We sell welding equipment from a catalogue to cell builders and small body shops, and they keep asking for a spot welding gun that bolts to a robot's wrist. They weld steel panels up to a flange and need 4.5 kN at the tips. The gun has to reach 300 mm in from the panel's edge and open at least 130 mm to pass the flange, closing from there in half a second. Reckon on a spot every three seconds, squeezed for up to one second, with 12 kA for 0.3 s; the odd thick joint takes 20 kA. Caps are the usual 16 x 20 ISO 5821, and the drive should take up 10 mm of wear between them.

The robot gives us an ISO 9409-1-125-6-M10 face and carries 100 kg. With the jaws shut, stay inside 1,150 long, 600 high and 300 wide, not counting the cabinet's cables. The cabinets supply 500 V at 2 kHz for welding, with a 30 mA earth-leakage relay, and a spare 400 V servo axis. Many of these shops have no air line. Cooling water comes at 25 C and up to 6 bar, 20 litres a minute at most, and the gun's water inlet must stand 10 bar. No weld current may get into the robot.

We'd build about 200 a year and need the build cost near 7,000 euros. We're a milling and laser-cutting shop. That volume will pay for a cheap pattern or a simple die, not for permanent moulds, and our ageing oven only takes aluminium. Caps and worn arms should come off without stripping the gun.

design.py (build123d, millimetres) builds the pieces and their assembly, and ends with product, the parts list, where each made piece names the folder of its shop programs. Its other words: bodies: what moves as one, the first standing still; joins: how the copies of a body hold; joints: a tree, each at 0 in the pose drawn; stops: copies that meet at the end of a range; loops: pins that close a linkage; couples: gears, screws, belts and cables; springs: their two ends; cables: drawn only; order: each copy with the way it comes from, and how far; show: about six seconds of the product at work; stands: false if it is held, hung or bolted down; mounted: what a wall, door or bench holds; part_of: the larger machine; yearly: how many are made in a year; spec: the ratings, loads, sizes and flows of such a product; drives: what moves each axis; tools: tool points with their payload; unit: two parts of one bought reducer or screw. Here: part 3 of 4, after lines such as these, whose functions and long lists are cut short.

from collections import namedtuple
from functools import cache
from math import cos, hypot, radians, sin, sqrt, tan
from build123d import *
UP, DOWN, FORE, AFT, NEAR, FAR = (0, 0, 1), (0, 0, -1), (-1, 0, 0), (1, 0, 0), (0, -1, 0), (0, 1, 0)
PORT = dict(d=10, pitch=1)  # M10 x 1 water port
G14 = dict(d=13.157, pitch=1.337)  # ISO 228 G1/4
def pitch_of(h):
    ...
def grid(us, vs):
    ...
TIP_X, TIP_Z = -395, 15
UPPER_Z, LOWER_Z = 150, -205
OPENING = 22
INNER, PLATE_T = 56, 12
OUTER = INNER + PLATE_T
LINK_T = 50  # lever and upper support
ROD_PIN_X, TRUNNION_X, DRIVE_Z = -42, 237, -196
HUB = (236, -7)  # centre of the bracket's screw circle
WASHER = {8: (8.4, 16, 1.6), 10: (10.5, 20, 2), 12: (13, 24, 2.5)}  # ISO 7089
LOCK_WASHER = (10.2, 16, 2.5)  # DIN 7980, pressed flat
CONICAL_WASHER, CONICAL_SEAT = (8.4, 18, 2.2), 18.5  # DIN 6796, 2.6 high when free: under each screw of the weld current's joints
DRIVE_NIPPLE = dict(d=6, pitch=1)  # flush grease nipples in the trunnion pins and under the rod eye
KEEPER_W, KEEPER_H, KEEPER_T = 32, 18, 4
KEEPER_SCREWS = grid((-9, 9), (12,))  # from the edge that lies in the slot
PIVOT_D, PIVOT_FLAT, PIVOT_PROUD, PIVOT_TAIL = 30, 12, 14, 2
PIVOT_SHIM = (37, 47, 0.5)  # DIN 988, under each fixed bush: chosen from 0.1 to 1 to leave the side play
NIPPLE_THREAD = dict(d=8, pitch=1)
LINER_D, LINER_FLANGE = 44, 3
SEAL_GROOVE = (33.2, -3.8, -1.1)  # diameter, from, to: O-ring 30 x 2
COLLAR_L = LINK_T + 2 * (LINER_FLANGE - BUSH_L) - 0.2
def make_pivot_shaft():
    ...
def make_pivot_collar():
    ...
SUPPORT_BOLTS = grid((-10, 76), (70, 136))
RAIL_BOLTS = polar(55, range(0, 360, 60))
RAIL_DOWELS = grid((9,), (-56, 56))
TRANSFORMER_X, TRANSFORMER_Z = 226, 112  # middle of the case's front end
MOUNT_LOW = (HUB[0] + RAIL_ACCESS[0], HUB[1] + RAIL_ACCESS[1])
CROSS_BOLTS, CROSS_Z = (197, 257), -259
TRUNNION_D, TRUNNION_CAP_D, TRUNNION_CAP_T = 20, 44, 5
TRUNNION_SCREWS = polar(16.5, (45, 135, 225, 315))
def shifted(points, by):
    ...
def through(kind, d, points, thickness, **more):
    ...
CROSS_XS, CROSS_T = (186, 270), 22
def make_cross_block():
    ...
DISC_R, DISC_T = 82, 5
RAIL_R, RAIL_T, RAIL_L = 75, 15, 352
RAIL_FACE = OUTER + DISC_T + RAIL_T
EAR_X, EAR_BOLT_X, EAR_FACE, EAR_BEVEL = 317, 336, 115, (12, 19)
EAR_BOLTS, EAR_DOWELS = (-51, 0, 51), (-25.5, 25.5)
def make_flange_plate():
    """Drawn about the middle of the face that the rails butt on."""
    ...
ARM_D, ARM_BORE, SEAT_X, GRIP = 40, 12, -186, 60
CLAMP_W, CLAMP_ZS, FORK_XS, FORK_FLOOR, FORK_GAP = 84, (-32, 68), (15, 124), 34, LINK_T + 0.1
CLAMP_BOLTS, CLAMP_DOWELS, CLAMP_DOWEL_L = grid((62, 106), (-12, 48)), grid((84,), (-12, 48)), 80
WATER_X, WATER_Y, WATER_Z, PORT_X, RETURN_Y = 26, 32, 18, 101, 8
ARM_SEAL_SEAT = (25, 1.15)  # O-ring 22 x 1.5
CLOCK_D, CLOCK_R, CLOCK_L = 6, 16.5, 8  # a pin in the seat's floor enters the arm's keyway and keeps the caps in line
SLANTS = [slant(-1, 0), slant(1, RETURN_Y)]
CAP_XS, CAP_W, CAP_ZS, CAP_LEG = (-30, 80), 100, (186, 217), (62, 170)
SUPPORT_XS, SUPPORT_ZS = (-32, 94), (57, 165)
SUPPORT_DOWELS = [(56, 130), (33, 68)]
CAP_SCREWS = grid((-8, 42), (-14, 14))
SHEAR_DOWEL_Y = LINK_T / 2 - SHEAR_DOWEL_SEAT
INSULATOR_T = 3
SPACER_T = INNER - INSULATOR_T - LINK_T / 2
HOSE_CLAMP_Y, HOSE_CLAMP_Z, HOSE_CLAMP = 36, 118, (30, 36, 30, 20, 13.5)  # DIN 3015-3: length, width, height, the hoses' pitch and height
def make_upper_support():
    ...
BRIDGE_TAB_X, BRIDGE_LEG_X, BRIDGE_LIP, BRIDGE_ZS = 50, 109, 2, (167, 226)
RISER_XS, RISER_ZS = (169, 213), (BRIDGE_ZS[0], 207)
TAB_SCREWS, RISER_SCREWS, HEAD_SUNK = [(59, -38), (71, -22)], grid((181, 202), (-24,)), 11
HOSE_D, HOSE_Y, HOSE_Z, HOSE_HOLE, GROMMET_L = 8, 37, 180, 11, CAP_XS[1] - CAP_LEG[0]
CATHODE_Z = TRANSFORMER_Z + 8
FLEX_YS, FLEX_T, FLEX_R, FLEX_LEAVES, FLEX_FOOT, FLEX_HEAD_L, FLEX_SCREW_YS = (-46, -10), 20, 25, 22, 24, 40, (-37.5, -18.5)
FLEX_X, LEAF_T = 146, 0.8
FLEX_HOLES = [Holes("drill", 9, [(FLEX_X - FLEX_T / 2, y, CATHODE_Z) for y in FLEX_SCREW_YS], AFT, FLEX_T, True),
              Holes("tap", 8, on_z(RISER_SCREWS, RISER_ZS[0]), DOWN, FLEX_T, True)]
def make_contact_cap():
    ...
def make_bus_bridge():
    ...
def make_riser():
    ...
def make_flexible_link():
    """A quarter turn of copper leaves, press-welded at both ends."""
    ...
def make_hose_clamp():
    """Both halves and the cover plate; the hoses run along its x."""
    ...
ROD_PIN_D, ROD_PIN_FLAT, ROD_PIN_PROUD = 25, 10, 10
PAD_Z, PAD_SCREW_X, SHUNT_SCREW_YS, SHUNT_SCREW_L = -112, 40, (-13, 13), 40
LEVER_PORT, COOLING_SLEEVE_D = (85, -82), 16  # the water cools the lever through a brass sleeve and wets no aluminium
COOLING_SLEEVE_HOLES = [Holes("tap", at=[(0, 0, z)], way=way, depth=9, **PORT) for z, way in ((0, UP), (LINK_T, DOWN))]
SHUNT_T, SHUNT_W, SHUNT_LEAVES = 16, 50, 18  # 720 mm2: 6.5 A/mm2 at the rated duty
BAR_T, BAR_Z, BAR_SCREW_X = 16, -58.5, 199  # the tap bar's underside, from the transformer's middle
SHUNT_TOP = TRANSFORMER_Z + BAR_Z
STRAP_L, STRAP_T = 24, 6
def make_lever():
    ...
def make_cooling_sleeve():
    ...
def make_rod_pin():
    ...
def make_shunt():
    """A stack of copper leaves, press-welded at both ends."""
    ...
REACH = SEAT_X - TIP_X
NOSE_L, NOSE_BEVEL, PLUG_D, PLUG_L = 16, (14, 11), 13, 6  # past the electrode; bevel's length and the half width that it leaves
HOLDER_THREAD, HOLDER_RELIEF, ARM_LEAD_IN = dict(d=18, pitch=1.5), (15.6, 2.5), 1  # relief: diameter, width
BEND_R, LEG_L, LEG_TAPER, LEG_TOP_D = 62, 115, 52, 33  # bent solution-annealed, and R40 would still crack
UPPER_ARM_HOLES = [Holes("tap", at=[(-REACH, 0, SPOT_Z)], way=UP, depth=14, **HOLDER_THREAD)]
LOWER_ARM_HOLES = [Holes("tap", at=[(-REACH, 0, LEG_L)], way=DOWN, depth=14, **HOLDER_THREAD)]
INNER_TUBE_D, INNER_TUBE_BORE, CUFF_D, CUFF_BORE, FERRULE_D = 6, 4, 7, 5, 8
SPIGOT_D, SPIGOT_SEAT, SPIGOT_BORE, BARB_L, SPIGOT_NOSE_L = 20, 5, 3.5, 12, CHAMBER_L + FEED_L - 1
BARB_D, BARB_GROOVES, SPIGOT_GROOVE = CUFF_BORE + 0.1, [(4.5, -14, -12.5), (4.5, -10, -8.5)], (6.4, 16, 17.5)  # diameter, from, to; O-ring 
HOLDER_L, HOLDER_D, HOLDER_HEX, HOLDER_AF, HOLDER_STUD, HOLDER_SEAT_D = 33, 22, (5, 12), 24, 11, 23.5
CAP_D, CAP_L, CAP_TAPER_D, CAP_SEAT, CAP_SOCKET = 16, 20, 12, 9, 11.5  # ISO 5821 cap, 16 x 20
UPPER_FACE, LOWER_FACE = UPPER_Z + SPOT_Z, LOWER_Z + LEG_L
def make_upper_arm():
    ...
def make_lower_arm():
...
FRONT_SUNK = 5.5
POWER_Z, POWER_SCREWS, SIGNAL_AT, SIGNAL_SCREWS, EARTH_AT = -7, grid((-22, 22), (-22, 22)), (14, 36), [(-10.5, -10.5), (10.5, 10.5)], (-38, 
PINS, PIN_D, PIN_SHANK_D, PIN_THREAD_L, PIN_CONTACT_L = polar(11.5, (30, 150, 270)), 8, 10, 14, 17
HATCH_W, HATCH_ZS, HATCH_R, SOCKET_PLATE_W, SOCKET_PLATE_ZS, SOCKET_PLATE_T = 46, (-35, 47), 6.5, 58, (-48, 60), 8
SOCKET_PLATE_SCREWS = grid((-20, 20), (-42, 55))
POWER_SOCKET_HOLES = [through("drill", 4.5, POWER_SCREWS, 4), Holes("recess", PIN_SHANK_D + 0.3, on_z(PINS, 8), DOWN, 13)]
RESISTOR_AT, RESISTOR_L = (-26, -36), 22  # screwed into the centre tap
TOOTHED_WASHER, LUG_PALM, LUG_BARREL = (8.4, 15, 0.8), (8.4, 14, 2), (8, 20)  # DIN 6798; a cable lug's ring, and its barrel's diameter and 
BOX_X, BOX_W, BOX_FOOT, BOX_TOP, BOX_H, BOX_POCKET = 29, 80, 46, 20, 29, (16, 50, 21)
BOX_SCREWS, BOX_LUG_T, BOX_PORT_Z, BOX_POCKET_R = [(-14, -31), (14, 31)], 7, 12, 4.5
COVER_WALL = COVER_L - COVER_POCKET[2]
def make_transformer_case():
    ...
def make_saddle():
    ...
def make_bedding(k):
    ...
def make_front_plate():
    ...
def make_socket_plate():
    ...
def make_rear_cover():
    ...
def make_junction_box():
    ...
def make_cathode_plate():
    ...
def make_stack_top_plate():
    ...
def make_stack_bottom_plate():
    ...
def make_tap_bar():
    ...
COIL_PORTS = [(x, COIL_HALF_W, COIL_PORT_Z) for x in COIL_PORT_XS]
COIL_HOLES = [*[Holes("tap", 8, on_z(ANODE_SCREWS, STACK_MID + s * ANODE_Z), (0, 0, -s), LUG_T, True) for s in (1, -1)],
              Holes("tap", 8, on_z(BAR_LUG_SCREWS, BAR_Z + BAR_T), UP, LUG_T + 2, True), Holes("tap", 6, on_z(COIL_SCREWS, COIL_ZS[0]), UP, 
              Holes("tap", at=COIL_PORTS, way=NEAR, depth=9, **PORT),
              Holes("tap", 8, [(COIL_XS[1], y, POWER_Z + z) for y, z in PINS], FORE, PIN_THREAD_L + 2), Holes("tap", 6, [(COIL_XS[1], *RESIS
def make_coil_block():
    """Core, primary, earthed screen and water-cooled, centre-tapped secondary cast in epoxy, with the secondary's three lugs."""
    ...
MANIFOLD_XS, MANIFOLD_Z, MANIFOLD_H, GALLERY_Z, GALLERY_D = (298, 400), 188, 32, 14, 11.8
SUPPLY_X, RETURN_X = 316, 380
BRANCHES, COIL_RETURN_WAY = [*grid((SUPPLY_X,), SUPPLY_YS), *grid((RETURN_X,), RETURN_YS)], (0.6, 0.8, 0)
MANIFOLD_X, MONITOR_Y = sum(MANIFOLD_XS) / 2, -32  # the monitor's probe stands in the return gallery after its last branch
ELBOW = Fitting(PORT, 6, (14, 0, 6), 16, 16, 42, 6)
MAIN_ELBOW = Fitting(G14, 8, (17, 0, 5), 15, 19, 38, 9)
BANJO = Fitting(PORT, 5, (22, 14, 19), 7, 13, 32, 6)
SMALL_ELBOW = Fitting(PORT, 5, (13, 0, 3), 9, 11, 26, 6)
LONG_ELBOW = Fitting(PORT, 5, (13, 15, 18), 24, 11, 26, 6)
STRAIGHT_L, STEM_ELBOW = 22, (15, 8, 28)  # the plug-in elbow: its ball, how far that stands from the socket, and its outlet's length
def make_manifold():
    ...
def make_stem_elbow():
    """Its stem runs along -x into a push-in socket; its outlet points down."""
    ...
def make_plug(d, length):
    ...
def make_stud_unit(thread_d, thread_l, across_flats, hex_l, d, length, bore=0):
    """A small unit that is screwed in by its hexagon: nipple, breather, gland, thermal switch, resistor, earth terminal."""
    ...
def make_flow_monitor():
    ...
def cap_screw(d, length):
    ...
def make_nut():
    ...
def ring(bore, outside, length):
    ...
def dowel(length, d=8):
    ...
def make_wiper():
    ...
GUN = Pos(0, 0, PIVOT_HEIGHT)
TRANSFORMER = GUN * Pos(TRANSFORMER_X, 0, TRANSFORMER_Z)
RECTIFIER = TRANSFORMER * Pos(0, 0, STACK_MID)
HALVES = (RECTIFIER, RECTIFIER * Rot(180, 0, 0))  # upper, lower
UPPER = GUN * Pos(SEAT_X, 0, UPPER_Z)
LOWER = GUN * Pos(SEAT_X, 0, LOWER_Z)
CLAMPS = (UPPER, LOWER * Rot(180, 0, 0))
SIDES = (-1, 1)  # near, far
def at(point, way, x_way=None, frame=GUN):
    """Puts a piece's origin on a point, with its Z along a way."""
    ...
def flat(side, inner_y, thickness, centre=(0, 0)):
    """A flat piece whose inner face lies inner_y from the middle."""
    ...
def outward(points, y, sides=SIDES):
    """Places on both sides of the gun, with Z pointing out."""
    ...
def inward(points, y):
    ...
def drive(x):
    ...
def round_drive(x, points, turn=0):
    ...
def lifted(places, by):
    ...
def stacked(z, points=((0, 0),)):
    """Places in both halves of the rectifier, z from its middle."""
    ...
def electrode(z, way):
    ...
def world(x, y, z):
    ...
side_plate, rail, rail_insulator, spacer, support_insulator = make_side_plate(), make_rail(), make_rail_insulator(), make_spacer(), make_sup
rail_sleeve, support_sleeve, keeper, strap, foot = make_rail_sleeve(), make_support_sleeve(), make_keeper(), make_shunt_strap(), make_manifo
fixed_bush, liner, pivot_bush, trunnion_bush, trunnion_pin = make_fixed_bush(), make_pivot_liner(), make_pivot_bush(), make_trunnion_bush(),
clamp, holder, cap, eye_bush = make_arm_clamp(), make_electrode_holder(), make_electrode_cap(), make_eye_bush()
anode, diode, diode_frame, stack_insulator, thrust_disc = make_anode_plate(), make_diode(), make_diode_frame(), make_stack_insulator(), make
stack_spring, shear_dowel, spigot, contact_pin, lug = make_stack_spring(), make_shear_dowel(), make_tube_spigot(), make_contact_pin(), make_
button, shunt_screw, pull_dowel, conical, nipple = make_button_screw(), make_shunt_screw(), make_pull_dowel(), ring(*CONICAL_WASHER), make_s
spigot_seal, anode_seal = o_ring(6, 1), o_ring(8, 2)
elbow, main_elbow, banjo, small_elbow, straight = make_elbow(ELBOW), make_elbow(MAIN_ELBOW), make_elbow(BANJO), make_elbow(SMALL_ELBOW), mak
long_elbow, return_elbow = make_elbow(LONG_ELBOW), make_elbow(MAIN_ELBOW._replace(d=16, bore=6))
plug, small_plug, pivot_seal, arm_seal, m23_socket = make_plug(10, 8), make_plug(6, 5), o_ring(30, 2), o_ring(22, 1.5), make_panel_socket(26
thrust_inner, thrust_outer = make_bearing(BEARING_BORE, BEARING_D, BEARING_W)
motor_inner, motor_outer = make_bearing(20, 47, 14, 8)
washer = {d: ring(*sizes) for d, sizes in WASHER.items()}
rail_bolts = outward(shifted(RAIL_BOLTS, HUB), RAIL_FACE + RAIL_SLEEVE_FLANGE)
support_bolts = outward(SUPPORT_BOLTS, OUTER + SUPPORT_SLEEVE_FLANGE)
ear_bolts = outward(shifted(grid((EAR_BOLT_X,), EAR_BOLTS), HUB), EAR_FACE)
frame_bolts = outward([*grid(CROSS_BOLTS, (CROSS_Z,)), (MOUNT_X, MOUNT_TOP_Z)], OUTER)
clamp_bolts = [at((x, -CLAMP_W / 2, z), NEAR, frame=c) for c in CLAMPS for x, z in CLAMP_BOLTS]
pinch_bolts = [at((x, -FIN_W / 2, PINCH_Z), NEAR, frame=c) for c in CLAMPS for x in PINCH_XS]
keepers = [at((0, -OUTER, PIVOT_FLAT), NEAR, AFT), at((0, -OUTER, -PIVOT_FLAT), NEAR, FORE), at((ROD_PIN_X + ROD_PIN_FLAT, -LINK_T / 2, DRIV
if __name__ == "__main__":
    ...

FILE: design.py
    straps = [at((BAR_SCREW_X, 0, SHUNT_TOP - SHUNT_T), DOWN, AFT), at((PAD_SCREW_X, 0, PAD_Z - SHUNT_T), DOWN, AFT)]
    trunnions = inward([(TRUNNION_X, DRIVE_Z)], OUTER)
    contact_bolts, tab_bolts = [GUN * Pos(x, y, CAP_ZS[1] - HEAD_SUNK) for x, y in CAP_SCREWS], [GUN * Pos(x, y, BRIDGE_ZS[1]) for x, y in TAB_SCREWS]
    bridge_bolts, link_bolts = [GUN * Pos(x, y, BRIDGE_ZS[1] - HEAD_SUNK) for x, y in RISER_SCREWS], [at((FLEX_X - FLEX_T / 2, y, CATHODE_Z), FORE) for y in FLEX_SCREW_YS]
    anode_bolts, bar_bolts = stacked(ANODE_Z + ANODE_T, ANODE_SCREWS), [at((x, y, BAR_Z + BAR_SUNK), DOWN, frame=TRANSFORMER) for x, y in BAR_LUG_SCREWS]
    spigots, front = [at((0, 0, 0), AFT, FAR, c) for c in CLAMPS], at((-FRONT_T, 0, 0), AFT, FAR, TRANSFORMER)
    cover, saddle = TRANSFORMER * Pos(CASE_L), TRANSFORMER * Pos(SADDLE_X, 0, -CASE_H / 2)
    hose_clamp = at((SUPPORT_XS[1], HOSE_CLAMP_Y, HOSE_CLAMP_Z), AFT, UP)
    grommets = [(CAP_LEG[0], HOSE_Y), *grid((RISER_XS[0], RISER_XS[1] - GROMMET_L), (-HOSE_Y,))]
    box = cover * Pos(BOX_X, 0, CASE_H / 2)
    socket_plate = at((COVER_L, 0, 0), AFT, FAR, cover)
    power_socket, signal_socket = (socket_plate * Pos(*p, SOCKET_PLATE_T) for p in ((0, POWER_Z), SIGNAL_AT))
    pins = [at((COIL_XS[1], y, POWER_Z + z), AFT, FAR, TRANSFORMER) for y, z in PINS]
    earth_outside, earth_inside = at((COVER_L, *EARTH_AT), AFT, DOWN, cover), at((COVER_L - COVER_WALL, *EARTH_AT), FORE, UP, cover)
    case_earth, frame_earth = (at((x, y, z), FAR, AFT, TRANSFORMER) for (x, z), y in ((CASE_EARTH, INNER), (FRAME_EARTH, OUTER)))
    toothed, palm = TOOTHED_WASHER[2], LUG_PALM[2]
    case_bolt, frame_bolt = case_earth * Pos(0, 0, toothed + 2 * palm), frame_earth * Pos(0, 0, toothed + palm)
    gallery_z, manifold_top = MANIFOLD_Z + GALLERY_Z, MANIFOLD_Z + MANIFOLD_H
    main_way = (-cos(radians(28)), 0, sin(radians(28)))
    tube_end = CAP_L - CAP_SOCKET + 4

    assembly = Compound(children=[
        GUN * Pos(HUB[0] + RAIL_L, 0, HUB[1]) * make_flange_plate(),  # Flange plate-1
        *[flat(s, OUTER + DISC_T, RAIL_T, HUB) * rail for s in SIDES],  # Rail
        *[flat(s, OUTER, DISC_T, HUB) * rail_insulator for s in SIDES],  # Rail insulator
        *[p * rail_sleeve for p in inward(shifted(RAIL_BOLTS, HUB), RAIL_FACE)],  # Rail sleeve
        *[p * washer[10] for p in rail_bolts],  # Rail washer
        *[p * cap_screw(10, 35) for p in lifted(rail_bolts, WASHER[10][2])],  # Rail screw
        *[p * dowel(26, 7.97) for p in outward(shifted(RAIL_DOWELS, HUB), INNER + 1)],  # Rail dowel
        *[p * washer[10] for p in ear_bolts],  # Ear washer
        *[p * cap_screw(10, 45) for p in lifted(ear_bolts, WASHER[10][2])],  # Ear screw
        *[p * pull_dowel for p in outward(shifted(grid((EAR_BOLT_X,), EAR_DOWELS), HUB), RAIL_FACE - RAIL_T + 1)],  # Ear dowel
        *[flat(s, INNER, PLATE_T) * side_plate for s in SIDES],  # Side plate
        GUN * Pos(CROSS_XS[0], 0, CROSS_Z) * make_cross_block(),  # Cross block-1
        *[p * washer[8] for p in frame_bolts],  # Frame washer
        *[p * cap_screw(8, 25) for p in lifted(frame_bolts, WASHER[8][2])],  # Frame screw
        *[p * button for p in outward([MOUNT_LOW], OUTER)],  # Button screw
        flat(1, -LINK_T / 2, LINK_T) * make_upper_support(),  # Upper support-1
        *[flat(s, LINK_T / 2, SPACER_T) * spacer for s in SIDES],  # Spacer
        *[flat(s, INNER - INSULATOR_T, INSULATOR_T) * support_insulator for s in SIDES],  # Support insulator
        *[p * dowel(40) for p in outward(SUPPORT_DOWELS, LINK_T / 2 - 20)],  # Spacer dowel
        *[p * support_sleeve for p in inward(SUPPORT_BOLTS, OUTER)],  # Support sleeve
        *[p * shear_dowel for p in outward(SUPPORT_BOLTS, SHEAR_DOWEL_Y)],  # Shear dowel
        *[p * washer[12] for p in support_bolts],  # Support washer
        *[p * cap_screw(12, 70) for p in lifted(support_bolts, WASHER[12][2])],  # Support screw
        GUN * make_contact_cap(),  # Contact cap-1
        *[p * conical for p in contact_bolts],  # Contact washer
        *[p * cap_screw(8, 40) for p in lifted(contact_bolts, CONICAL_WASHER[2])],  # Contact screw
        GUN * make_bus_bridge(),  # Bus bridge-1
        *[p * conical for p in tab_bolts],  # Tab washer
        *[p * cap_screw(8, 30) for p in lifted(tab_bolts, CONICAL_WASHER[2])],  # Tab screw
        *[p * conical for p in bridge_bolts],  # Bridge washer
        *[p * cap_screw(8, 70) for p in lifted(bridge_bolts, CONICAL_WASHER[2])],  # Bridge screw
        *[at((x, y, HOSE_Z), AFT) * ring(HOSE_D, HOSE_HOLE, GROMMET_L) for x, y in grommets],  # Grommet
        hose_clamp * make_hose_clamp(),  # Hose clamp-1
        hose_clamp * Pos(0, 0, HOSE_CLAMP[2]) * cap_screw(6, 40),  # Hose clamp screw-1
        GUN * make_riser(),  # Riser-1
        GUN * make_flexible_link(),  # Flexible link-1
        *[p * conical for p in link_bolts],  # Link washer
        *[p * cap_screw(8, 40) for p in lifted(link_bolts, CONICAL_WASHER[2])],  # Link screw

        flat(1, -LINK_T / 2, LINK_T) * make_lever(),  # Lever-1
        at((LEVER_PORT[0], -LINK_T / 2, LEVER_PORT[1]), FAR) * make_cooling_sleeve(),  # Cooling sleeve-1
        *[p * fixed_bush for p in outward([(0, 0)], INNER - PIVOT_SHIM[2])],  # Fixed bush
        *[p * ring(*PIVOT_SHIM) for p in inward([(0, 0)], INNER)],  # Pivot shim
        *[p * liner for p in inward([(0, 0)], LINK_T / 2)],  # Pivot liner
        *[p * pivot_bush for p in inward([(0, 0)], LINK_T / 2 + LINER_FLANGE)],  # Pivot bush
        *[p * pivot_seal for p in inward([(0, 0)], LINK_T / 2 + LINER_FLANGE - sum(SEAL_GROOVE[1:]) / 2)],  # Pivot seal
        at((0, -COLLAR_L / 2, 0), FAR) * make_pivot_collar(),  # Pivot collar-1
        at((0, -OUTER - PIVOT_PROUD, 0), FAR, AFT) * make_pivot_shaft(),  # Pivot shaft-1
        at((0, -OUTER - PIVOT_PROUD, 0), NEAR) * make_stud_unit(8, 6, 9, 3, 6.5, 9, 2.5),  # Grease nipple-1
        *[p * keeper for p in keepers],  # Keeper
        *[p * Pos(x, y, KEEPER_T) * cap_screw(5, 12) for p in keepers for x, y in KEEPER_SCREWS],  # Keeper screw
        at((ROD_PIN_X, -LINK_T / 2 - ROD_PIN_PROUD, DRIVE_Z), FAR, AFT) * make_rod_pin(),  # Rod pin-1
        GUN * make_shunt(),  # Shunt-1
        *[p * strap for p in straps],  # Shunt strap
        *[p * Pos(0, y, STRAP_T) * shunt_screw for p in straps for y in SHUNT_SCREW_YS],  # Shunt screw

        *[p * clamp for p in CLAMPS],  # Arm clamp
        *[p * washer[10] for p in clamp_bolts],  # Clamp washer
        *[p * ring(*LOCK_WASHER) for p in lifted(clamp_bolts, WASHER[10][2])],  # Lock washer
        *[p * cap_screw(10, 90) for p in lifted(clamp_bolts, WASHER[10][2] + LOCK_WASHER[2])],  # Clamp screw
        *[at((x, -CLAMP_DOWEL_L / 2, z), FAR, frame=c) * dowel(CLAMP_DOWEL_L) for c in CLAMPS for x, z in CLAMP_DOWELS],  # Clamp dowel
        *[p * washer[8] for p in pinch_bolts],  # Pinch washer
        *[p * cap_screw(8, 25) for p in lifted(pinch_bolts, WASHER[8][2])],  # Pinch screw
        *[at((FORK_XS[1], s * WATER_Y, WATER_Z), AFT, frame=c) * plug for c in CLAMPS for s in SIDES],  # Clamp plug
        *[at(mouth + way * 2, -way, frame=c) * small_plug for c in CLAMPS for mouth, way, length in SLANTS],  # Cross plug
        *[at((PORT_X, -CLAMP_W / 2, WATER_Z), NEAR, AFT, c) * banjo for c in CLAMPS],  # Banjo
        *[at((PORT_X, CLAMP_W / 2, WATER_Z), FAR, AFT, c) * small_elbow for c in CLAMPS],  # Clamp elbow
        GUN * Pos(SEAT_X + PORT_X + BANJO.length + STEM_ELBOW[1], -CLAMP_W / 2 - BANJO.height, UPPER_Z + WATER_Z) * make_stem_elbow(),  # Stem elbow-1
        *[at((ARM_SEAL_SEAT[1] / 2, 0, 0), AFT, frame=c) * arm_seal for c in CLAMPS],  # Arm seal
        *[at((-CLOCK_L, 0, -CLOCK_R), AFT, frame=c) * dowel(2 * CLOCK_L, CLOCK_D) for c in CLAMPS],  # Clocking dowel
        *[p * spigot for p in spigots],  # Tube spigot
        *[p * spigot_seal for p in lifted(spigots, sum(SPIGOT_GROOVE[1:]) / 2)],  # Spigot seal
        *[p * ring(CUFF_D, FERRULE_D, BARB_L) for p in lifted(spigots, -SPIGOT_SEAT - BARB_L)],  # Ferrule
        UPPER * make_upper_arm(),  # Upper arm-1
        at((-REACH - NOSE_L, 0, 0), AFT, frame=UPPER) * make_arm_plug(),  # Arm plug-1
        LOWER * make_lower_arm(),  # Lower arm-1
        *[electrode(z, way) * holder for z, way in ((UPPER_FACE, DOWN), (LOWER_FACE, UP))],  # Electrode holder
        electrode(UPPER_FACE - HOLDER_L, DOWN) * make_upper_shank(),  # Upper shank-1
        electrode(LOWER_FACE + HOLDER_L, UP) * make_lower_shank(),  # Lower shank-1
        *[electrode(TIP_Z - way[2] * CAP_L, way) * cap for way in (DOWN, UP)],  # Electrode cap
        UPPER * make_inner_tube(TIP_Z + tube_end - UPPER_Z, 11.5),  # Upper inner tube-1
        LOWER * make_inner_tube(TIP_Z - tube_end - LOWER_Z, BEND_R),  # Lower inner tube-1
        *[at((LEVER_PORT[0], s * LINK_T / 2, LEVER_PORT[1]), (0, s, 0), way) * small_elbow for s, way in zip(SIDES, (DOWN, AFT))],  # Lever elbow

        drive(BODY_X) * make_actuator_body(),  # Actuator body-1
        *[p * trunnion_bush for p in inward([(TRUNNION_X, DRIVE_Z)], BOSS_Y)],  # Trunnion bush
        *[p * trunnion_pin for p in trunnions],  # Trunnion pin
        *[p * Pos(0, 0, TRUNNION_TOP) * Rot(180, 0, 0) * nipple for p in trunnions],  # Trunnion nipple
        *[p * Pos(x, y, -TRUNNION_CAP_T) * Rot(180, 0, 0) * cap_screw(5, 16) for p in trunnions for x, y in TRUNNION_SCREWS],  # Trunnion screw
        at((BODY_X + BREATHER_Z, 0, DRIVE_Z + BODY_W / 2), UP) * make_stud_unit(10, 7, 13, 4, 11, 9, 2),  # Breather-1
        at(KEY_PORT, FAR, frame=drive(BODY_X)) * plug,  # Port plug-1
        drive(NOSE_X) * make_actuator_nose(),  # Actuator nose-1
        *[p * cap_screw(6, 25) for p in round_drive(BODY_X - NOSE_FLANGE_T, CORNER_SCREWS, 180)],  # Nose screw
        drive(NOSE_X + GUIDE_Z) * make_guide_bush(),  # Guide bush-1
        drive(NOSE_X) * make_wiper(),  # Wiper-1
        drive(NOSE_X - WIPER_PLATE_T) * make_wiper_plate(),  # Wiper plate-1
        *[p * cap_screw(4, 12) for p in round_drive(NOSE_X - WIPER_PLATE_T, WIPER_SCREWS, 180)],  # Wiper screw
        drive(WALL_X - BUFFER_T) * make_buffer(),  # Buffer-1
        drive(WALL_X - BUFFER_T - STRIKER_T) * make_striker_ring(),  # Striker ring-1
        *[drive(BEARING_X + k * BEARING_W) * thrust_outer for k in range(2)],  # Thrust bearing outer ring
        *[drive(BEARING_X + k * BEARING_W) * thrust_inner for k in range(2)],  # Thrust bearing inner ring
        drive(RETAINER_X) * make_bearing_retainer(),  # Bearing retainer-1
        *[p * cap_screw(5, 20) for p in round_drive(RETAINER_X + RETAINER_T, RETAINER_SCREWS)],  # Retainer screw
        drive(ROD_X) * make_push_rod(),  # Push rod-1
        drive(HEAD_X) * make_guide_ring(),  # Guide ring-1
        drive(ROD_PIN_X) * make_rod_eye(),  # Rod eye-1
        at(EYE_NIPPLE, AFT, frame=drive(ROD_PIN_X)) * nipple,  # Screw nipple-1
        *[p * eye_bush for p in inward([(ROD_PIN_X, DRIVE_Z)], EYE_W / 2)],  # Eye bush
        drive(NUT_X) * make_ball_nut(),  # Ball nut-1
        *[p * cap_screw(6, 20) for p in round_drive(NUT_X + NUT_FLANGE_T, NUT_SCREWS)],  # Nut screw
        drive(BEARING_X) * make_ball_screw(),  # Ball screw-1
        drive(RETAINER_X) * make_locknut(),  # Locknut-1
        drive(HUB_X + HUB_L / 2) * make_key(JOURNAL_D),  # Screw key-1
        drive(MOTOR_HUB_X - HUB_L / 2) * make_key(MOTOR_SHAFT_D),  # Motor key-1
        drive(HUB_X) * make_coupling_hub(JOURNAL_D, 0),  # Screw hub-1
        drive(HUB_X + HUB_L) * make_coupling_spider(),  # Spider-1
        drive(MOTOR_HUB_X) * Rot(180, 0, 0) * make_coupling_hub(MOTOR_SHAFT_D, 60),  # Motor hub-1
        drive(PLATE_X) * make_motor_plate(),  # Motor plate-1
        *[p * cap_screw(8, 20) for p in round_drive(MOTOR_X - MOTOR_PILOT_L - 9, CORNER_SCREWS)],  # Motor plate screw
        drive(MOTOR_X) * make_motor_flange(),  # Motor flange-1
        drive(MOTOR_X) * make_motor_case(),  # Motor case-1
        drive(MOTOR_X) * make_motor_cover(),  # Motor cover-1
        drive(MOTOR_X) * make_motor_stator(),  # Motor stator-1
        drive(MOTOR_X) * make_motor_rotor(),  # Motor rotor-1
        *[drive(MOTOR_X + z) * motor_outer for z in (0, MOTOR_SEAM - 14)],  # Motor bearing outer ring
        *[drive(MOTOR_X + z) * motor_inner for z in (0, MOTOR_SEAM - 14)],  # Motor bearing inner ring
        drive(MOTOR_X + MOTOR_SEAM) * make_motor_brake(),  # Motor brake-1
        drive(MOTOR_X + MOTOR_SEAM + BRAKE_L) * make_motor_encoder(),  # Motor encoder-1

        *[at((MOTOR_X + MOTOR_SOCKET_Z, way[1] * MOTOR_AF / 2, DRIVE_Z + way[2] * MOTOR_AF / 2), way, AFT) * m23_socket for way in (DOWN, FAR)],  # Motor socket
        *[p * cap_screw(8, 30) for p in round_drive(MOTOR_X + MOTOR_FLANGE_T, MOTOR_SCREWS)],  # Motor screw

        TRANSFORMER * make_transformer_case(),  # Transformer case-1
        saddle * make_saddle(),  # Saddle-1
        *[at((x, y, -SADDLE_H), DOWN, frame=saddle) * cap_screw(6, 40) for x, y in SADDLE_SCREWS],  # Saddle screw
        TRANSFORMER * make_coil_block(),  # Coil block-1
        *[at((x, y, -CASE_H / 2), DOWN, frame=TRANSFORMER) * cap_screw(6, 16) for x, y in COIL_SCREWS],  # Coil screw
        RECTIFIER * Pos(0, 0, -CATHODE_T / 2) * make_cathode_plate(),  # Cathode plate-1
        *[p * diode for p in stacked(CATHODE_T / 2, [(DIODE_X, 0)])],  # Diode
        *[RECTIFIER * Pos(0, 0, z) * diode_frame for z in (CATHODE_T / 2, -ANODE_Z)],  # Diode frame
        *[p * anode for p in stacked(ANODE_Z)],  # Anode plate
        *[at(mouth, -Vector(way), frame=p) * plug for p in stacked(ANODE_Z) for mouth, way in ANODE_MOUTHS],  # Anode plug
        *[p * anode_seal for p in stacked(ANODE_Z + ANODE_SEAL_SEAT[1] / 2, ANODE_PORTS)],  # Anode seal
        *[p * stack_insulator for p in stacked(ANODE_Z + ANODE_T)],  # Stack insulator
        *[p * thrust_disc for p in stacked(THRUST_Z, [(DIODE_X, 0)])],  # Thrust disc
        *[p * stack_spring for p in stacked(THRUST_Z + THRUST_T, [(DIODE_X, 0)])],  # Stack spring
        HALVES[0] * Pos(0, 0, STACK_Z) * make_stack_top_plate(),  # Stack top plate-1
        HALVES[1] * Pos(0, 0, STACK_Z) * make_stack_bottom_plate(),  # Stack bottom plate-1
        *[RECTIFIER * Pos(x, y, -STACK_Z) * ring(8.2, TIE_SLEEVE_D, 2 * STACK_Z - 0.5) for x, y in TIES],  # Tie sleeve
        *[HALVES[1] * Pos(x, y, STACK_Z + STACK_PLATE_T) * cap_screw(8, 100) for x, y in TIES],  # Tie screw
        *[p * conical for p in anode_bolts],  # Anode washer
        *[p * cap_screw(8, 30) for p in lifted(anode_bolts, CONICAL_WASHER[2])],  # Anode screw
        TRANSFORMER * Pos(0, 0, BAR_Z) * make_tap_bar(),  # Tap bar-1
        *[p * conical for p in bar_bolts],  # Tap bar washer
        *[p * button for p in lifted(bar_bolts, CONICAL_WASHER[2])],  # Tap bar screw
        at((CATHODE_CROSS_X, CATHODE_W / 2, 0), FAR, frame=RECTIFIER) * plug,  # Cathode plug-1
        at((CATHODE_XS[1], THERMOSTAT_Y, 0), AFT, frame=RECTIFIER) * make_stud_unit(4, 5, 10, 3, 9, 7),  # Thermal switch-1
        *[at((CATHODE_XS[0], y, 0), FORE, UP, RECTIFIER) * straight for y in CATHODE_PORT_YS],  # Cathode fitting
        front * make_front_plate(),  # Front plate-1
        front * make_bedding(0),  # Cathode bedding-1
        front * make_bedding(1),  # Tap bar bedding-1
        *[at((FRONT_SUNK - FRONT_T, y, z), FORE, frame=TRANSFORMER) * cap_screw(5, 16) for y, z in END_SCREWS],  # Front screw
        *[at(port, FAR, way, TRANSFORMER) * long_elbow for port, way in zip(COIL_PORTS, (FORE, UP))],  # Coil elbow
        cover * make_rear_cover(),  # Rear cover-1
        *[at((COVER_L - 6, y, z), AFT, frame=cover) * cap_screw(5, 60) for y, z in END_SCREWS],  # Cover screw
        *[p * contact_pin for p in (*pins[:2], pins[2] * Pos(0, 0, palm))],  # Contact pin
        at((COIL_XS[1], *RESISTOR_AT), AFT, frame=TRANSFORMER) * make_stud_unit(6, 8, 13, 4, 12, RESISTOR_L),  # Protective resistor-1
        socket_plate * make_socket_plate(),  # Socket plate-1
        *[socket_plate * Pos(x, y, SOCKET_PLATE_T) * cap_screw(4, 16) for x, y in SOCKET_PLATE_SCREWS],  # Socket plate screw
        power_socket * make_panel_socket(44, 34, 56, 36, POWER_SOCKET_HOLES, pins=False),  # Power socket-1
        *[power_socket * Pos(x, y, 4) * cap_screw(4, 10) for x, y in POWER_SCREWS],  # Power socket screw
        signal_socket * make_panel_socket(23, 22, 28, 19.6, [through("drill", 3.4, SIGNAL_SCREWS, 4)]),  # Signal socket-1
        *[signal_socket * Pos(x, y, 4) * cap_screw(3, 10) for x, y in SIGNAL_SCREWS],  # Signal socket screw
        earth_outside * Pos(0, 0, palm) * make_stud_unit(8, 20, 13, 5, 12, 22),  # Earth terminal-1
        earth_inside * Pos(0, 0, toothed + palm) * make_nut(),  # Earth nut-1
        *[p * ring(*TOOTHED_WASHER) for p in (earth_inside, case_earth, frame_earth)],  # Toothed washer
        *[p * lug for p in (pins[2], earth_outside, *lifted((earth_inside, case_earth), toothed), case_earth * Pos(0, 0, toothed + palm) * Rot(0, 0, 180), frame_earth * Pos(0, 0, toothed))],  # Earth lug
        *[p * washer[8] for p in (case_bolt, frame_bolt)],  # Earth washer
        case_bolt * Pos(0, 0, WASHER[8][2]) * cap_screw(8, 20),  # Case earth screw-1
        frame_bolt * Pos(0, 0, WASHER[8][2]) * cap_screw(8, 25),  # Frame earth screw-1
        box * make_junction_box(),  # Junction box-1
        *[box * Pos(x, y, BOX_LUG_T) * cap_screw(4, 16) for x, y in BOX_SCREWS],  # Box screw
        at((0, -BOX_W / 2, BOX_PORT_Z), NEAR, frame=box) * make_stud_unit(10, 6, 12, 3, 9, 4),  # Blanking plug-1
        at((0, BOX_W / 2, BOX_PORT_Z), FAR, frame=box) * make_stud_unit(10, 6, 13, 4, 12, 15, 4.2),  # Gland-1

        GUN * Pos(MANIFOLD_X, 0, MANIFOLD_Z) * make_manifold(),  # Manifold-1
        *[TRANSFORMER * Pos(x, y, CASE_H / 2) * foot for x, y in FEET],  # Manifold foot
        *[GUN * Pos(TRANSFORMER_X + x, y, manifold_top - 9) * cap_screw(6, 45) for x, y in FEET],  # Manifold screw
        *[at((x, y, manifold_top), UP, way) * elbow for (x, y), way in zip(BRANCHES, [FORE] * 4 + [COIL_RETURN_WAY])],  # Branch elbow
        *[at((x, -INNER, gallery_z), NEAR, main_way) * main_elbow for x in (SUPPLY_X, RETURN_X)],  # Main elbow
        at((RETURN_X, INNER, gallery_z), FAR, FORE) * return_elbow,  # Return elbow-1
        at((SUPPLY_X, INNER, gallery_z), FAR) * make_plug(G14["d"], 7),  # Gallery plug-1
        at((MANIFOLD_XS[1], MONITOR_Y, gallery_z), AFT, DOWN) * make_flow_monitor(),  # Flow monitor-1
    ])

# ------------------------------------------------------------------ the product
ALU, STRONG_ALU, COPPER, BRASS, BRONZE = "aluminium 6061-T6", "aluminium 7075-T6", "copper", "brass C360", "phosphor bronze"
ALLOY_STEEL, STEEL, LAMINATE = "alloy steel 42CrMo4", "structural steel S355", "phenolic laminate"
HARD_COPPER, GLASS_EPOXY = "copper CuCr1Zr", "G10 laminate"
ARM_LOOK, BUS_LOOK, HOSE_LOOK = "#86692a metal", "#8a4028 metal", "light grey plastic"
MOTOR = "AC servo motor 130 frame 400 V 2 kW 6.4 Nm 3000 rpm, keyed shaft 19 x 30, with 24 V brake and absolute encoder"
BALL_SCREW = "ball screw 25 x 5 with flanged nut DIN 69051, ends machined"
THRUST_BEARING = "angular contact ball bearing 7304 B 20 x 52 x 15"
COUPLING = "backlash-free jaw coupling size 19, 21 Nm, clamp hubs with keyways"


def thread(male, d, pitch, start, end):
    return {"male": male, "d": d, "pitch": pitch, "from": list(start), "to": list(end)}


def tapped(table):
    return [thread(False, h.d, pitch_of(h), p, Vector(p) + Vector(h.way) * h.depth) for h in table if h.kind == "tap" for p in h.at]


def stud(size, length):
    return [thread(True, size["d"], size["pitch"], (0, 0, 0), (0, 0, -length))]


def made(name, material, finish, **more):
    return {name: {"folder": name.lower().replace(" ", "_"), "material": material, "finish": finish, **more}}


def bought(name, finish, material, grams, **more):
    return {"bought": name, "finish": finish, "material": material, "grams": grams, **more}


def copies(name, first, last=None):
    return [f"{name}-{k}" for k in (range(first, last + 1) if last else range(1, first + 1))]


def put(names, way=None, travel=0, **more):
    names = [names] if isinstance(names, str) else names
    return {"put": names, **({"from": list(way), "travel": travel} if way else {}), **more}


def half(name, count, side):
    """The near (0) or the far (1) half of a piece's copies; of the clamps' parts, the upper or the lower."""
    return copies(name, side * count + 1, (side + 1) * count)


def cable(d, finish, *stations):
    return {"d": d, "finish": finish, "through": [[body, world(*point), list(way)] for body, point, way in stations]}


def clamped(side, way):
    """A hose's stations through one side of the twin clamp, which keeps the jaw's motion off the manifold's fittings."""
    length, width, height, pitch, middle = HOSE_CLAMP
    return [("frame", (SUPPORT_XS[1] + middle, HOSE_CLAMP_Y + side * pitch / 2, HOSE_CLAMP_Z + end * way[2] * length / 2), way) for end in (-1, 1)]


def arm_steps(k, arm, tube_name, shank):
    """Builds an arm aside: k is 0 for the upper, 1 for the lower."""
    n, tip_way, screw_way = k + 1, (DOWN, UP)[k], (NEAR, FAR)[k]
    other_way = tuple(-c for c in screw_way)
    return [{"group": f"clamp {n}", "steps": [
                put(f"Arm clamp-{n}"), put(half("Clamp plug", 2, k), AFT, 15),
                *[put(f"Cross plug-{2 * k + j + 1}", (0, -way.Y * (1 - 2 * k), -way.Z * (1 - 2 * k)), 15) for j, (mouth, way, length) in enumerate(SLANTS)],
                put(f"Banjo-{n}", screw_way, 15), *[put("Stem elbow-1", AFT, 20)] * (k == 0), put(f"Clamp elbow-{n}", other_way, 15),
                put(f"Arm seal-{n}", FORE, GRIP + 10), put(f"Clocking dowel-{n}", FORE, GRIP + 15)]},
            put(f"@clamp {n}", FORE, 130), put(half("Clamp dowel", 2, k), screw_way, 90),
            put(half("Clamp washer", 4, k), screw_way, 10), put(half("Lock washer", 4, k), screw_way, 10), put(half("Clamp screw", 4, k), screw_way, 100),
            # The tube's cuff stands out of the arm while it is crimped, and goes home with the spigot
            {"group": f"arm {n}", "steps": [put(arm), *[put("Arm plug-1", FORE, 10)] * (k == 0), put(tube_name, in_place="threaded"), put(f"Ferrule-{n}", AFT, 25),
                                            put(f"Tube spigot-{n}", AFT, 25), put(f"Spigot seal-{n}", AFT, 10)]},
            put(f"@arm {n}", FORE, GRIP + SPIGOT_NOSE_L + 10), put(half("Pinch washer", 2, k), screw_way, 40), put(half("Pinch screw", 2, k), screw_way, 50),
            put(f"Electrode holder-{n}", tip_way, 115), put(shank, tip_way, 100), put(f"Electrode cap-{n}", tip_way, 15)]


def bolted(name, count, way, travel, side=0):
    """Puts the washers and then the screws of a joint."""
    return [put(half(f"{name} washer", count, side), way, 15), put(half(f"{name} screw", count, side), way, travel)]


def side_steps(k):
    """Screws up one side of the frame: k is 0 for the near, 1 for the far."""
    way = (NEAR, FAR)[k]
    return [put(half("Shear dowel", 4, k), way, 60), *bolted("Support", 4, way, 80, k),
            put(f"Frame washer-{3 * k + 3}", way, 10), put(f"Frame screw-{3 * k + 3}", way, 30), put(f"Button screw-{k + 1}", way, 30)]


def plate_steps(k):
    """Presses the bushes into a side plate."""
    outside, inside = (NEAR, FAR)[k], (FAR, NEAR)[k]
    return [put(f"Side plate-{k + 1}"), put(f"Pivot shim-{k + 1}", inside, 10), put(f"Fixed bush-{k + 1}", inside, 20), put(half("Support sleeve", 4, k), outside, 20)]


def anode_group(k):
    """An anode with its plugs and seals: k is 0 for the upper, 1 for the lower."""
    plugs = half("Anode plug", 3, k)
    return {"group": f"anode {k + 1}", "steps": [put(f"Anode plate-{k + 1}"), put(plugs[:2], AFT, 15), put(plugs[2], (FAR, NEAR)[k], 15), put(half("Anode seal", 2, k), (DOWN, UP)[k], 10)]}


def bracket_steps(k):
    way = (NEAR, FAR)[k]
    return [put(half("Rail dowel", 2, k), way, 20), put(f"Rail insulator-{k + 1}", way, 20), put(f"Rail-{k + 1}", way, 20),
            put(half("Rail sleeve", 6, k), way, 25), put(half("Rail washer", 6, k), way, 10), put(half("Rail screw", 6, k), way, 45)]


MOTOR_FIXED = ["Motor flange-1", "Motor case-1", "Motor cover-1", "Motor stator-1", "Motor brake-1", "Motor encoder-1", *copies("Motor socket", 2), *copies("Motor bearing outer ring", 2)]
MOTOR_TURNING = ["Motor rotor-1", *copies("Motor bearing inner ring", 2)]
ELBOW_Z = MANIFOLD_Z + MANIFOLD_H + ELBOW.height
SUPPLY_MOUTH, RETURN_MOUTH = SUPPLY_X - ELBOW.length, RETURN_X - ELBOW.length
BANJO_MOUTH = (SEAT_X + PORT_X + BANJO.length, CLAMP_W / 2 + BANJO.height)
CLAMP_MOUTH = (SEAT_X + PORT_X + SMALL_ELBOW.length, CLAMP_W / 2 + SMALL_ELBOW.height)
UPPER_PORT_Z, LOWER_PORT_Z, LEVER_ELBOW_Y = UPPER_Z + WATER_Z, LOWER_Z - WATER_Z, LINK_T / 2 + SMALL_ELBOW.height
CATHODE_MOUTH = TRANSFORMER_X + CATHODE_XS[0] - STRAIGHT_L
STEM_X, UNDER_SPACER_Z = BANJO_MOUTH[0] + STEM_ELBOW[1], SUPPORT_ZS[0] - 13
COIL_ELBOWS = [(TRANSFORMER_X + x, y + LONG_ELBOW.height, TRANSFORMER_Z + z) for x, y, z in COIL_PORTS]
COIL_MOUTHS = [tuple(Vector(p) + Vector(way) * LONG_ELBOW.length) for p, way in zip(COIL_ELBOWS, (FORE, UP))]
COIL_END, COVER_END = TRANSFORMER_X + COIL_XS[1], TRANSFORMER_X + CASE_L + COVER_L
SIGNAL_BACK = (COVER_END + SOCKET_PLATE_T - 5, SIGNAL_AT[0], TRANSFORMER_Z + SIGNAL_AT[1])
BARREL_LIFT, LUG_REACH = LUG_BARREL[0] / 2 + 0.2, LUG_BARREL[1]
PE_Z, EARTH_Z, BOND_LIFT = TRANSFORMER_Z + POWER_Z + PINS[2][1], TRANSFORMER_Z + EARTH_AT[1], TOOTHED_WASHER[2] + BARREL_LIFT
CASE_BOND = (TRANSFORMER_X + CASE_EARTH[0], INNER + BOND_LIFT, TRANSFORMER_Z + CASE_EARTH[1])
JUNCTION_X, JUNCTION_Z = TRANSFORMER_X + CASE_L + BOX_X, TRANSFORMER_Z + CASE_H / 2 + BOX_PORT_Z
MOTOR_PINS = (MOTOR_X + MOTOR_SOCKET_Z, MOTOR_AF / 2 - 5)

product = {
    "name": "X-type servo spot welding gun",
    "yearly": 200,
    "part_of": "spot welding robot",
    "stands": False,
    "mounted": ["Flange plate-1"],
    "pieces": {
        **made("Flange plate", ALU, "aluminium"), **made("Rail", STRONG_ALU, "aluminium"), **made("Side plate", STRONG_ALU, "aluminium"),
        **made("Rail insulator", LAMINATE, "#46565a plastic"), **made("Rail sleeve", GLASS_EPOXY, "#d8d8c8 plastic"), **made("Cross block", ALU, "aluminium"),
        **made("Upper support", ALU, "aluminium"), **made("Spacer", ALU, "aluminium"), **made("Support insulator", LAMINATE, "#46565a plastic"),
        **made("Support sleeve", GLASS_EPOXY, "#d8d4a8 plastic"), **made("Shear dowel", ALLOY_STEEL, "blackened steel"),
        **made("Contact cap", ALU, "aluminium"), **made("Bus bridge", COPPER, BUS_LOOK), **made("Riser", COPPER, BUS_LOOK),
        **made("Lever", ALU, "aluminium"), **made("Fixed bush", ALLOY_STEEL, "blackened steel"), **made("Pivot liner", GLASS_EPOXY, "#46565a plastic"),
        **made("Cooling sleeve", BRASS, "brass", threads=tapped(COOLING_SLEEVE_HOLES)), **made("Tube spigot", BRASS, "brass"),
        **made("Pivot bush", BRONZE, "bronze"), **made("Pivot collar", BRONZE, "bronze"), **made("Pivot shaft", ALLOY_STEEL, "chrome"),
        **made("Keeper", STEEL, "zinc steel"), **made("Rod pin", ALLOY_STEEL, "chrome"), **made("Shunt strap", STEEL, "zinc steel"),
        **made("Arm clamp", "brass CC754S", "brass"), **made("Upper arm", HARD_COPPER, ARM_LOOK, threads=tapped(UPPER_ARM_HOLES)), **made("Arm plug", COPPER, ARM_LOOK),
        **made("Lower arm", HARD_COPPER, ARM_LOOK, threads=tapped(LOWER_ARM_HOLES)),
        **made("Electrode holder", HARD_COPPER, ARM_LOOK, threads=[thread(True, *HOLDER_THREAD.values(), (0, 0, -HOLDER_RELIEF[1]), (0, 0, -HOLDER_STUD))]),
        **made("Upper shank", HARD_COPPER, ARM_LOOK), **made("Lower shank", HARD_COPPER, ARM_LOOK),
        **made("Actuator body", ALU, "aluminium"), **made("Actuator nose", ALU, "aluminium"), **made("Motor plate", ALU, "aluminium"),
        **made("Trunnion bush", BRONZE, "bronze"), **made("Trunnion pin", ALLOY_STEEL, "zinc steel"), **made("Guide bush", BRONZE, "bronze"), **made("Guide ring", BRONZE, "bronze"),
        **made("Wiper plate", STEEL, "zinc steel"), **made("Buffer", "rubber NBR", "black rubber"), **made("Striker ring", STEEL, "zinc steel"), **made("Bearing retainer", STEEL, "blackened steel"),
        **made("Push rod", ALLOY_STEEL, "chrome", threads=[thread(False, *EYE_THREAD.values(), (0, 0, 0), (0, 0, EYE_THREAD_L))]),
        **made("Rod eye", ALLOY_STEEL, "blackened steel", threads=[thread(True, *EYE_THREAD.values(), (0, 0, EYE_L + EYE_RELIEF[1]), (0, 0, EYE_L + EYE_STUD))]),
        **made("Transformer case", "aluminium 6063-T6", "#3a4cc0 paint"), **made("Front plate", LAMINATE, "#38383a plastic"), **made("Rear cover", ALU, "aluminium"),
        **made("Junction box", ALU, "aluminium"), **made("Cathode plate", COPPER, "copper"), **made("Anode plate", COPPER, "copper"), **made("Tap bar", COPPER, BUS_LOOK),
        **made("Socket plate", ALU, "aluminium"), **made("Diode frame", LAMINATE, "#46565a plastic"), **made("Thrust disc", ALLOY_STEEL, "blackened steel"),
        **made("Stack insulator", LAMINATE, "#46565a plastic"), **made("Stack top plate", STEEL, "zinc steel"), **made("Stack bottom plate", STEEL, "zinc steel"),
        **made("Manifold", BRASS, "#7a5c22 metal"), **made("Manifold foot", ALU, "#1c1c1e metal"), **made("Saddle", ALU, "aluminium"),
        **{f"{name} screw": {"bought": f"ISO4762 {size}", "finish": "zinc steel"} for name, size in {
            "Rail": "M10x35", "Ear": "M10x45", "Frame": "M8x25", "Support": "M12x70", "Contact": "M8x40", "Tab": "M8x30", "Bridge": "M8x70", "Link": "M8x40",
            "Keeper": "M5x12", "Clamp": "M10x90", "Pinch": "M8x25", "Trunnion": "M5x16", "Nose": "M6x25", "Wiper": "M4x12", "Retainer": "M5x20",
            "Nut": "M6x20", "Motor plate": "M8x20", "Motor": "M8x30", "Tie": "M8x100", "Anode": "M8x30", "Front": "M5x16", "Cover": "M5x60", "Power socket": "M4x10",
            "Signal socket": "M3x10", "Box": "M4x16", "Manifold": "M6x45", "Saddle": "M6x40", "Hose clamp": "M6x40", "Coil": "M6x16", "Socket plate": "M4x16",
            "Case earth": "M8x20", "Frame earth": "M8x25"}.items()},
        **{f"{name} washer": {"bought": f"ISO7089 M{d}"} for name, d in {"Rail": 10, "Ear": 10, "Frame": 8, "Support": 12, "Clamp": 10, "Pinch": 8, "Earth": 8}.items()},
        **{f"{name} washer": bought("conical spring washer DIN 6796 M8", "zinc steel", "spring steel", 3) for name in ("Contact", "Tab", "Bridge", "Link", "Anode", "Tap bar")},
        **{f"{name} screw": {"bought": "ISO7380 M8x25", "finish": "zinc steel"} for name in ("Button", "Tap bar")},
        # On the finished gun a ring spanner reaches the shunt's screws between the plates and through their windows
        "Shunt screw": bought("hexagon screw M8 x 40 with captive conical washer DIN 6900-5", "zinc steel", "steel", 24, threads=stud(dict(d=8, pitch=1.25), SHUNT_SCREW_L - CONICAL_WASHER[2])),
        "Earth nut": {"bought": "ISO4032 M8", "finish": "zinc steel"},
        "Toothed washer": bought("serrated lock washer DIN 6798 A M8", "zinc steel", "spring steel", 1),
        "Pivot shim": bought("shim ring DIN 988 37 x 47", "steel", "steel", 3),
        "Lock washer": bought("spring lock washer DIN 7980 M10", "zinc steel", "spring steel", 2),
        **{f"{name} dowel": bought(f"hardened dowel pin ISO 8734 8 m6 x {length}", "blackened steel", "bearing steel 100Cr6", grams)
           for name, length, grams in (("Spacer", 40, 16), ("Clamp", CLAMP_DOWEL_L, 31))},
        "Ear dowel": bought("hardened pull dowel with M5 thread ISO 8735 8 m6 x 36", "blackened steel", "bearing steel 100Cr6", 13),
        "Clocking dowel": bought("stainless dowel pin ISO 8734 6 m6 x 16", "steel", "stainless steel 420", 4),
        "Rail dowel": bought("insulating ceramic dowel 8 f8 x 26", "black plastic", "ceramic", 8),
        "Pivot seal": {"bought": "ORING 30x2", "material": "rubber NBR"},
        **{f"{name} seal": {"bought": f"ORING {size}", "material": "rubber EPDM"} for name, size in (("Arm", "22x1.5"), ("Spigot", "6x1"), ("Anode", "8x2"))},
        **{f"{name} nipple": bought("flush grease nipple DIN 3405 A M6", "zinc steel", "steel", 2, threads=stud(DRIVE_NIPPLE, 6)) for name in ("Trunnion", "Screw")},
        "Grease nipple": bought("grease nipple DIN 71412 M8x1", "blackened steel", "steel", 5, threads=stud(NIPPLE_THREAD, 6)),
        "Shunt": bought("laminated copper shunt 50 x 16, leaves of 0.1, press-welded silver-plated ends", BUS_LOOK, COPPER, 2100, flexible=True),
        "Flexible link": bought("laminated copper link 36 x 20, leaves of 0.1, press-welded silver-plated ends", BUS_LOOK, COPPER, 600, threads=tapped(FLEX_HOLES)),
        **{f"{name} plug": bought("sealing plug DIN 906 M10x1", "brass", "brass", 4, threads=stud(PORT, 8)) for name in ("Clamp", "Cathode", "Anode", "Port")},
        "Cross plug": bought("sealing plug M6, thread pre-coated", "brass", "brass", 1, threads=stud(dict(d=6, pitch=1), 5)),
        "Gallery plug": bought("sealing plug DIN 906 G1/4", "brass", "brass", 7, threads=stud(G14, 7)),
        "Banjo": bought("banjo water fitting M10x1 for 8 mm hose", "brass", "brass", 60, threads=stud(PORT, BANJO.spigot)),
        "Stem elbow": bought("plug-in elbow with 8 mm stem for 8 mm hose, nickel-plated", "chrome", "brass", 25),
        "Clamp elbow": bought("compact swivel elbow M10x1 for 8 mm hose", "brass", "brass", 22, threads=stud(PORT, SMALL_ELBOW.spigot)),
        "Lever elbow": bought("compact swivel elbow M10x1 for 8 mm hose", "brass", "brass", 22, threads=stud(PORT, SMALL_ELBOW.spigot)),
        "Coil elbow": bought("long swivel elbow M10x1 for 8 mm hose", "brass", "brass", 32, threads=stud(PORT, LONG_ELBOW.spigot)),
        "Branch elbow": bought("push-in swivel elbow M10x1 for 8 mm hose, nickel-plated", "chrome", "brass", 60, threads=stud(PORT, ELBOW.spigot)),
        "Main elbow": bought("push-in swivel elbow G1/4 for 12 mm hose, nickel-plated", "chrome", "brass", 75, threads=stud(G14, MAIN_ELBOW.spigot)),
        "Return elbow": bought("push-in swivel elbow G1/4 for 8 mm hose, nickel-plated", "chrome", "brass", 65, threads=stud(G14, MAIN_ELBOW.spigot)),
        "Cathode fitting": bought("push-in straight fitting M10x1 for 8 mm hose, nickel-plated", "chrome", "brass", 20, threads=stud(PORT, 6)),
        "Flow monitor": bought("water flow monitor G1/4 with swivel nut, 24 V", "#aab4bc plastic", "stainless steel", 190, threads=stud(G14, 8)),
        "Electrode cap": bought("electrode cap ISO 5821 16 x 20, CuCrZr", ARM_LOOK, HARD_COPPER, 23),
        "Upper inner tube": bought("convoluted PTFE tube 6 x 4 with a cuff, 322 long", "white plastic", "PTFE", 12, flexible=True, tube=INNER_TUBE_D),
        "Lower inner tube": bought("convoluted PTFE tube 6 x 4 with a cuff, 385 long", "white plastic", "PTFE", 14, flexible=True, tube=INNER_TUBE_D),
        "Ferrule": bought("crimp ferrule 8 x 7 x 12", "steel", "stainless steel 304", 1),
        "Grommet": bought("silicone sleeve 11 x 8 x 18", "light grey rubber", "silicone rubber", 1),
        "Hose clamp": bought("twin clamp DIN 3015-3 for 8 mm hose, with cover plate", "black plastic", "PA6", 35),
        "Breather": bought("sintered breather M10x1", "brass", "brass", 12, threads=stud(PORT, 7)),
        "Wiper": bought("rod wiper 45 x 53 x 6.5", "black rubber", "rubber NBR", 3),
        "Eye bush": bought("flanged insulating composite plain bush 25 x 28 x 11.5", "black plastic", "PA6-GF30", 3),
        "Thrust bearing outer ring": bought(THRUST_BEARING, "steel", "bearing steel 100Cr6", 100),
        "Thrust bearing inner ring": bought(THRUST_BEARING, "steel", "bearing steel 100Cr6", 45),
        "Ball screw": bought(BALL_SCREW, "steel", "bearing steel 100Cr6", 700, threads=[thread(True, BEARING_BORE, 1, (0, 0, SCREW_RELIEF[2]), (0, 0, 2 * BEARING_W + LOCKNUT_L + 2))]),
        "Ball nut": bought(BALL_SCREW, "steel", "bearing steel 100Cr6", 390),
        "Locknut": bought("self-locking locknut GUK M20x1", "blackened steel", "steel", 35, threads=[thread(False, BEARING_BORE, 1, (0, 0, 0), (0, 0, LOCKNUT_L))]),
        "Screw key": bought("parallel key DIN 6885 A 5 x 5 x 14", "steel", "steel C45", 3),
        "Motor key": bought("parallel key DIN 6885 A 6 x 6 x 14", "steel", "steel C45", 4),
        "Screw hub": bought(COUPLING, "aluminium", "aluminium", 60),
        "Motor hub": bought(COUPLING, "aluminium", "aluminium", 55),
        "Spider": bought(COUPLING, "red plastic", "TPU", 10),
        "Motor flange": bought(MOTOR, "aluminium", "aluminium", 650),
        "Motor case": bought(MOTOR, "#48484a paint", "aluminium", 1260),
        "Motor cover": bought(MOTOR, "#48484a paint", "aluminium", 430),
        "Motor stator": bought(MOTOR, "copper", "electrical steel M270-35A", 3200),
        "Motor rotor": bought(MOTOR, "steel", "steel C45", 1700),
        "Motor bearing outer ring": bought(MOTOR, "steel", "bearing steel 100Cr6", 70),
        "Motor bearing inner ring": bought(MOTOR, "steel", "bearing steel 100Cr6", 35),
        "Motor brake": bought(MOTOR, "blackened steel", "steel", 700),
        "Motor encoder": bought(MOTOR, "black plastic", "PBT-GF30", 60),
        "Motor socket": bought(MOTOR, "black paint", "zinc", 55),
        "Coil block": bought("vacuum-cast, water-cooled transformer core and coils 500 V 2 kHz 75 kVA 44:1, with earthed screen, thermostat and current-measuring coil", "#5a3020 plastic", COPPER, 6800, threads=tapped(COIL_HOLES)),
        "Diode": bought("housingless welding diode 400 V 13.5 kA, disc 63.5 x 5", "nickel", COPPER, 140),
        "Tie sleeve": bought("glass-epoxy tube 10 x 8.2 x 78", "#46565a plastic", GLASS_EPOXY, 4),
        "Stack spring": bought("disc spring DIN 2093 70 x 40.5 x 5", "blackened steel", "spring steel", 100),
        **{f"{name} bedding": bought("epoxy casting resin", "#38383a plastic", "epoxy", grams) for name, grams in (("Cathode", 5), ("Tap bar", 3))},
        "Thermal switch": bought("thermostat 80 C with M4 stud, 24 V", "brass", "brass", 5, threads=stud(dict(d=4, pitch=0.7), 5)),
        "Power socket": bought("keyed housing of a weld power socket 2 + PE, 630 V 180 A", "black plastic", "PA6-GF30 V0", 90),
        "Contact pin": bought("silver-plated 8 mm contact pin with M8 stud and insulated shank, 180 A", "nickel", COPPER, 60, threads=stud(dict(d=8, pitch=1.25), PIN_THREAD_L)),
        "Protective resistor": bought("fault-current resistor 1 kOhm with M6 stud and lead", "black plastic", "ceramic", 12, threads=stud(dict(d=6, pitch=1), 8)),
        "Earth lug": bought("crimp cable lug M8 for 16 mm2", "nickel", COPPER, 6),
        "Signal socket": bought("keyed signal socket M23, 12 poles, 24 V", "nickel", "zinc", 45),
        "Earth terminal": bought("earth terminal M8 with boot", "#b8b030 plastic", "brass", 26, threads=stud(dict(d=8, pitch=1.25), 20)),
        "Blanking plug": bought("blanking plug M10x1", "nickel", "brass", 7, threads=stud(PORT, 6)),
        "Gland": bought("cable gland M10x1", "nickel", "brass", 12, threads=stud(PORT, 6)),
    },
    "bodies": {
        "frame": ["Flange plate-1"],
        "lever": ["Lever-1", *copies("Pivot liner", 2), *copies("Pivot bush", 2), *copies("Pivot seal", 2), "Pivot collar-1", "Rod pin-1", "Keeper-3", *copies("Keeper screw", 5, 6),
                  "Shunt strap-2", "Cooling sleeve-1", *copies("Lever elbow", 2), "Arm clamp-2", "Banjo-2", "Clamp elbow-2", "Arm seal-2",
                  "Clocking dowel-2", "Tube spigot-2", "Spigot seal-2", "Ferrule-2",
                  *[c for name in ("Clamp washer", "Lock washer", "Clamp screw") for c in half(name, 4, 1)],
                  *[c for name in ("Shunt screw", "Clamp dowel", "Pinch washer", "Pinch screw", "Clamp plug", "Cross plug") for c in half(name, 2, 1)],
                  "Lower arm-1", "Electrode holder-2", "Lower shank-1", "Electrode cap-2", "Lower inner tube-1"],
        "actuator": ["Actuator body-1", *copies("Trunnion bush", 2), "Breather-1", "Port plug-1", "Actuator nose-1", *copies("Nose screw", 4), "Guide bush-1", "Wiper-1", "Wiper plate-1",
                     *copies("Wiper screw", 4), "Buffer-1", "Striker ring-1", *copies("Thrust bearing outer ring", 2), "Bearing retainer-1", *copies("Retainer screw", 6), "Motor plate-1",
                     *copies("Motor plate screw", 4), *MOTOR_FIXED, *copies("Motor screw", 4)],
        "rod": ["Push rod-1", "Guide ring-1", "Rod eye-1", "Screw nipple-1", *copies("Eye bush", 2), "Ball nut-1", *copies("Nut screw", 6)],
        "spindle": ["Ball screw-1", *copies("Thrust bearing inner ring", 2), "Locknut-1", "Screw key-1", "Motor key-1", "Screw hub-1", "Spider-1", "Motor hub-1", *MOTOR_TURNING],
    },
    # Screws and the rod eye are set with locking compound, and water fittings with thread sealant; the transformer's covers
    # are bedded in silicone; current joints have contact paste on their plated faces. None is drawn
    "joins": [
        *[join for k in (1, 2) for join in (
            [f"Fixed bush-{k}", f"Side plate-{k}", "press"], [f"Pivot liner-{k}", "Lever-1", "press"], [f"Pivot bush-{k}", f"Pivot liner-{k}", "press"],
            [f"Trunnion bush-{k}", "Actuator body-1", "press"], [f"Eye bush-{k}", "Rod eye-1", "press"])],
        *[[c, f"Side plate-{k + 1}", "glue"] for k in (0, 1) for c in half("Rail dowel", 2, k)],
        *[[c, f"Rail-{k + 1}", "press"] for k in (0, 1) for c in half("Ear dowel", 2, k)],
        *[[c, f"Side plate-{k + 1}", "press"] for k in (0, 1) for c in half("Support sleeve", 4, k)],
        *[[c, "Upper support-1", "glue"] for c in [*copies("Spacer dowel", 4), *half("Clamp dowel", 2, 0)]],
        *[[c, "Lever-1", "glue"] for c in half("Clamp dowel", 2, 1)],
        *[join for k, side in ((1, "Upper"), (2, "Lower")) for join in (
            [f"{side} arm-1", f"Arm clamp-{k}", "clamp"], [f"{side} shank-1", f"Electrode holder-{k}", "press"],
            [f"Electrode cap-{k}", f"{side} shank-1", "press"], [f"Clocking dowel-{k}", f"Arm clamp-{k}", "glue"], [f"Tube spigot-{k}", f"{side} arm-1", "press"],
            [f"{side} inner tube-1", f"Tube spigot-{k}", "press"], [f"Ferrule-{k}", f"{side} inner tube-1", "crimp"])],
        ["Arm plug-1", "Upper arm-1", "press"], ["Cooling sleeve-1", "Lever-1", "press"], ["Stem elbow-1", "Banjo-1", "press"],
        *[[f"Grommet-{k}", "Contact cap-1" if k == 1 else "Riser-1", "press"] for k in (1, 2, 3)],
        ["Guide bush-1", "Actuator nose-1", "press"], ["Wiper-1", "Actuator nose-1", "press"], ["Guide ring-1", "Push rod-1", "press"], ["Buffer-1", "Actuator body-1", "glue"],
        ["Striker ring-1", "Buffer-1", "glue"],
        ["Screw hub-1", "Ball screw-1", "clamp"], ["Motor hub-1", "Motor rotor-1", "clamp"],  # the hubs' own slits and screws are not drawn
        *[[f"{name} bedding-1", c, "glue"] for name, terminal in (("Cathode", "Cathode plate-1"), ("Tap bar", "Tap bar-1")) for c in (terminal, "Front plate-1")],
    ],
    "joints": [
        {"name": "jaw", "type": "hinge", "on": "frame", "moves": "lever", "at": world(0, 0, 0), "axis": list(NEAR), "range": [0, OPENING]},
        {"name": "trunnion", "type": "hinge", "on": "frame", "moves": "actuator", "at": world(TRUNNION_X, 0, DRIVE_Z), "axis": list(NEAR), "range": [-0.5, 1.5]},
        {"name": "stroke", "type": "slide", "on": "actuator", "moves": "rod", "at": world(ROD_X, 0, DRIVE_Z), "axis": list(AFT), "range": [0, STROKE]},
        {"name": "motor", "type": "hinge", "on": "actuator", "moves": "spindle", "at": world(BEARING_X, 0, DRIVE_Z), "axis": list(AFT)},
    ],
    "loops": [{"between": ["rod", "lever"], "at": world(ROD_PIN_X, 0, DRIVE_Z), "axis": list(NEAR)}],
    "couples": [{"follows": "motor", "drive": "stroke", "ratio": -360 / LEAD, "between": ["Ball screw-1", "Ball nut-1"], "unit": True}],
    "stops": [{"joint": "stroke", "at": 0, "between": ["Electrode cap-2", "Electrode cap-1"]}],
    "springs": [{"copy": "Shunt-1", "from": ["frame", world(BAR_SCREW_X, 0, SHUNT_TOP - SHUNT_T / 2)], "to": ["lever", world(PAD_SCREW_X, 0, PAD_Z - SHUNT_T / 2)]}],
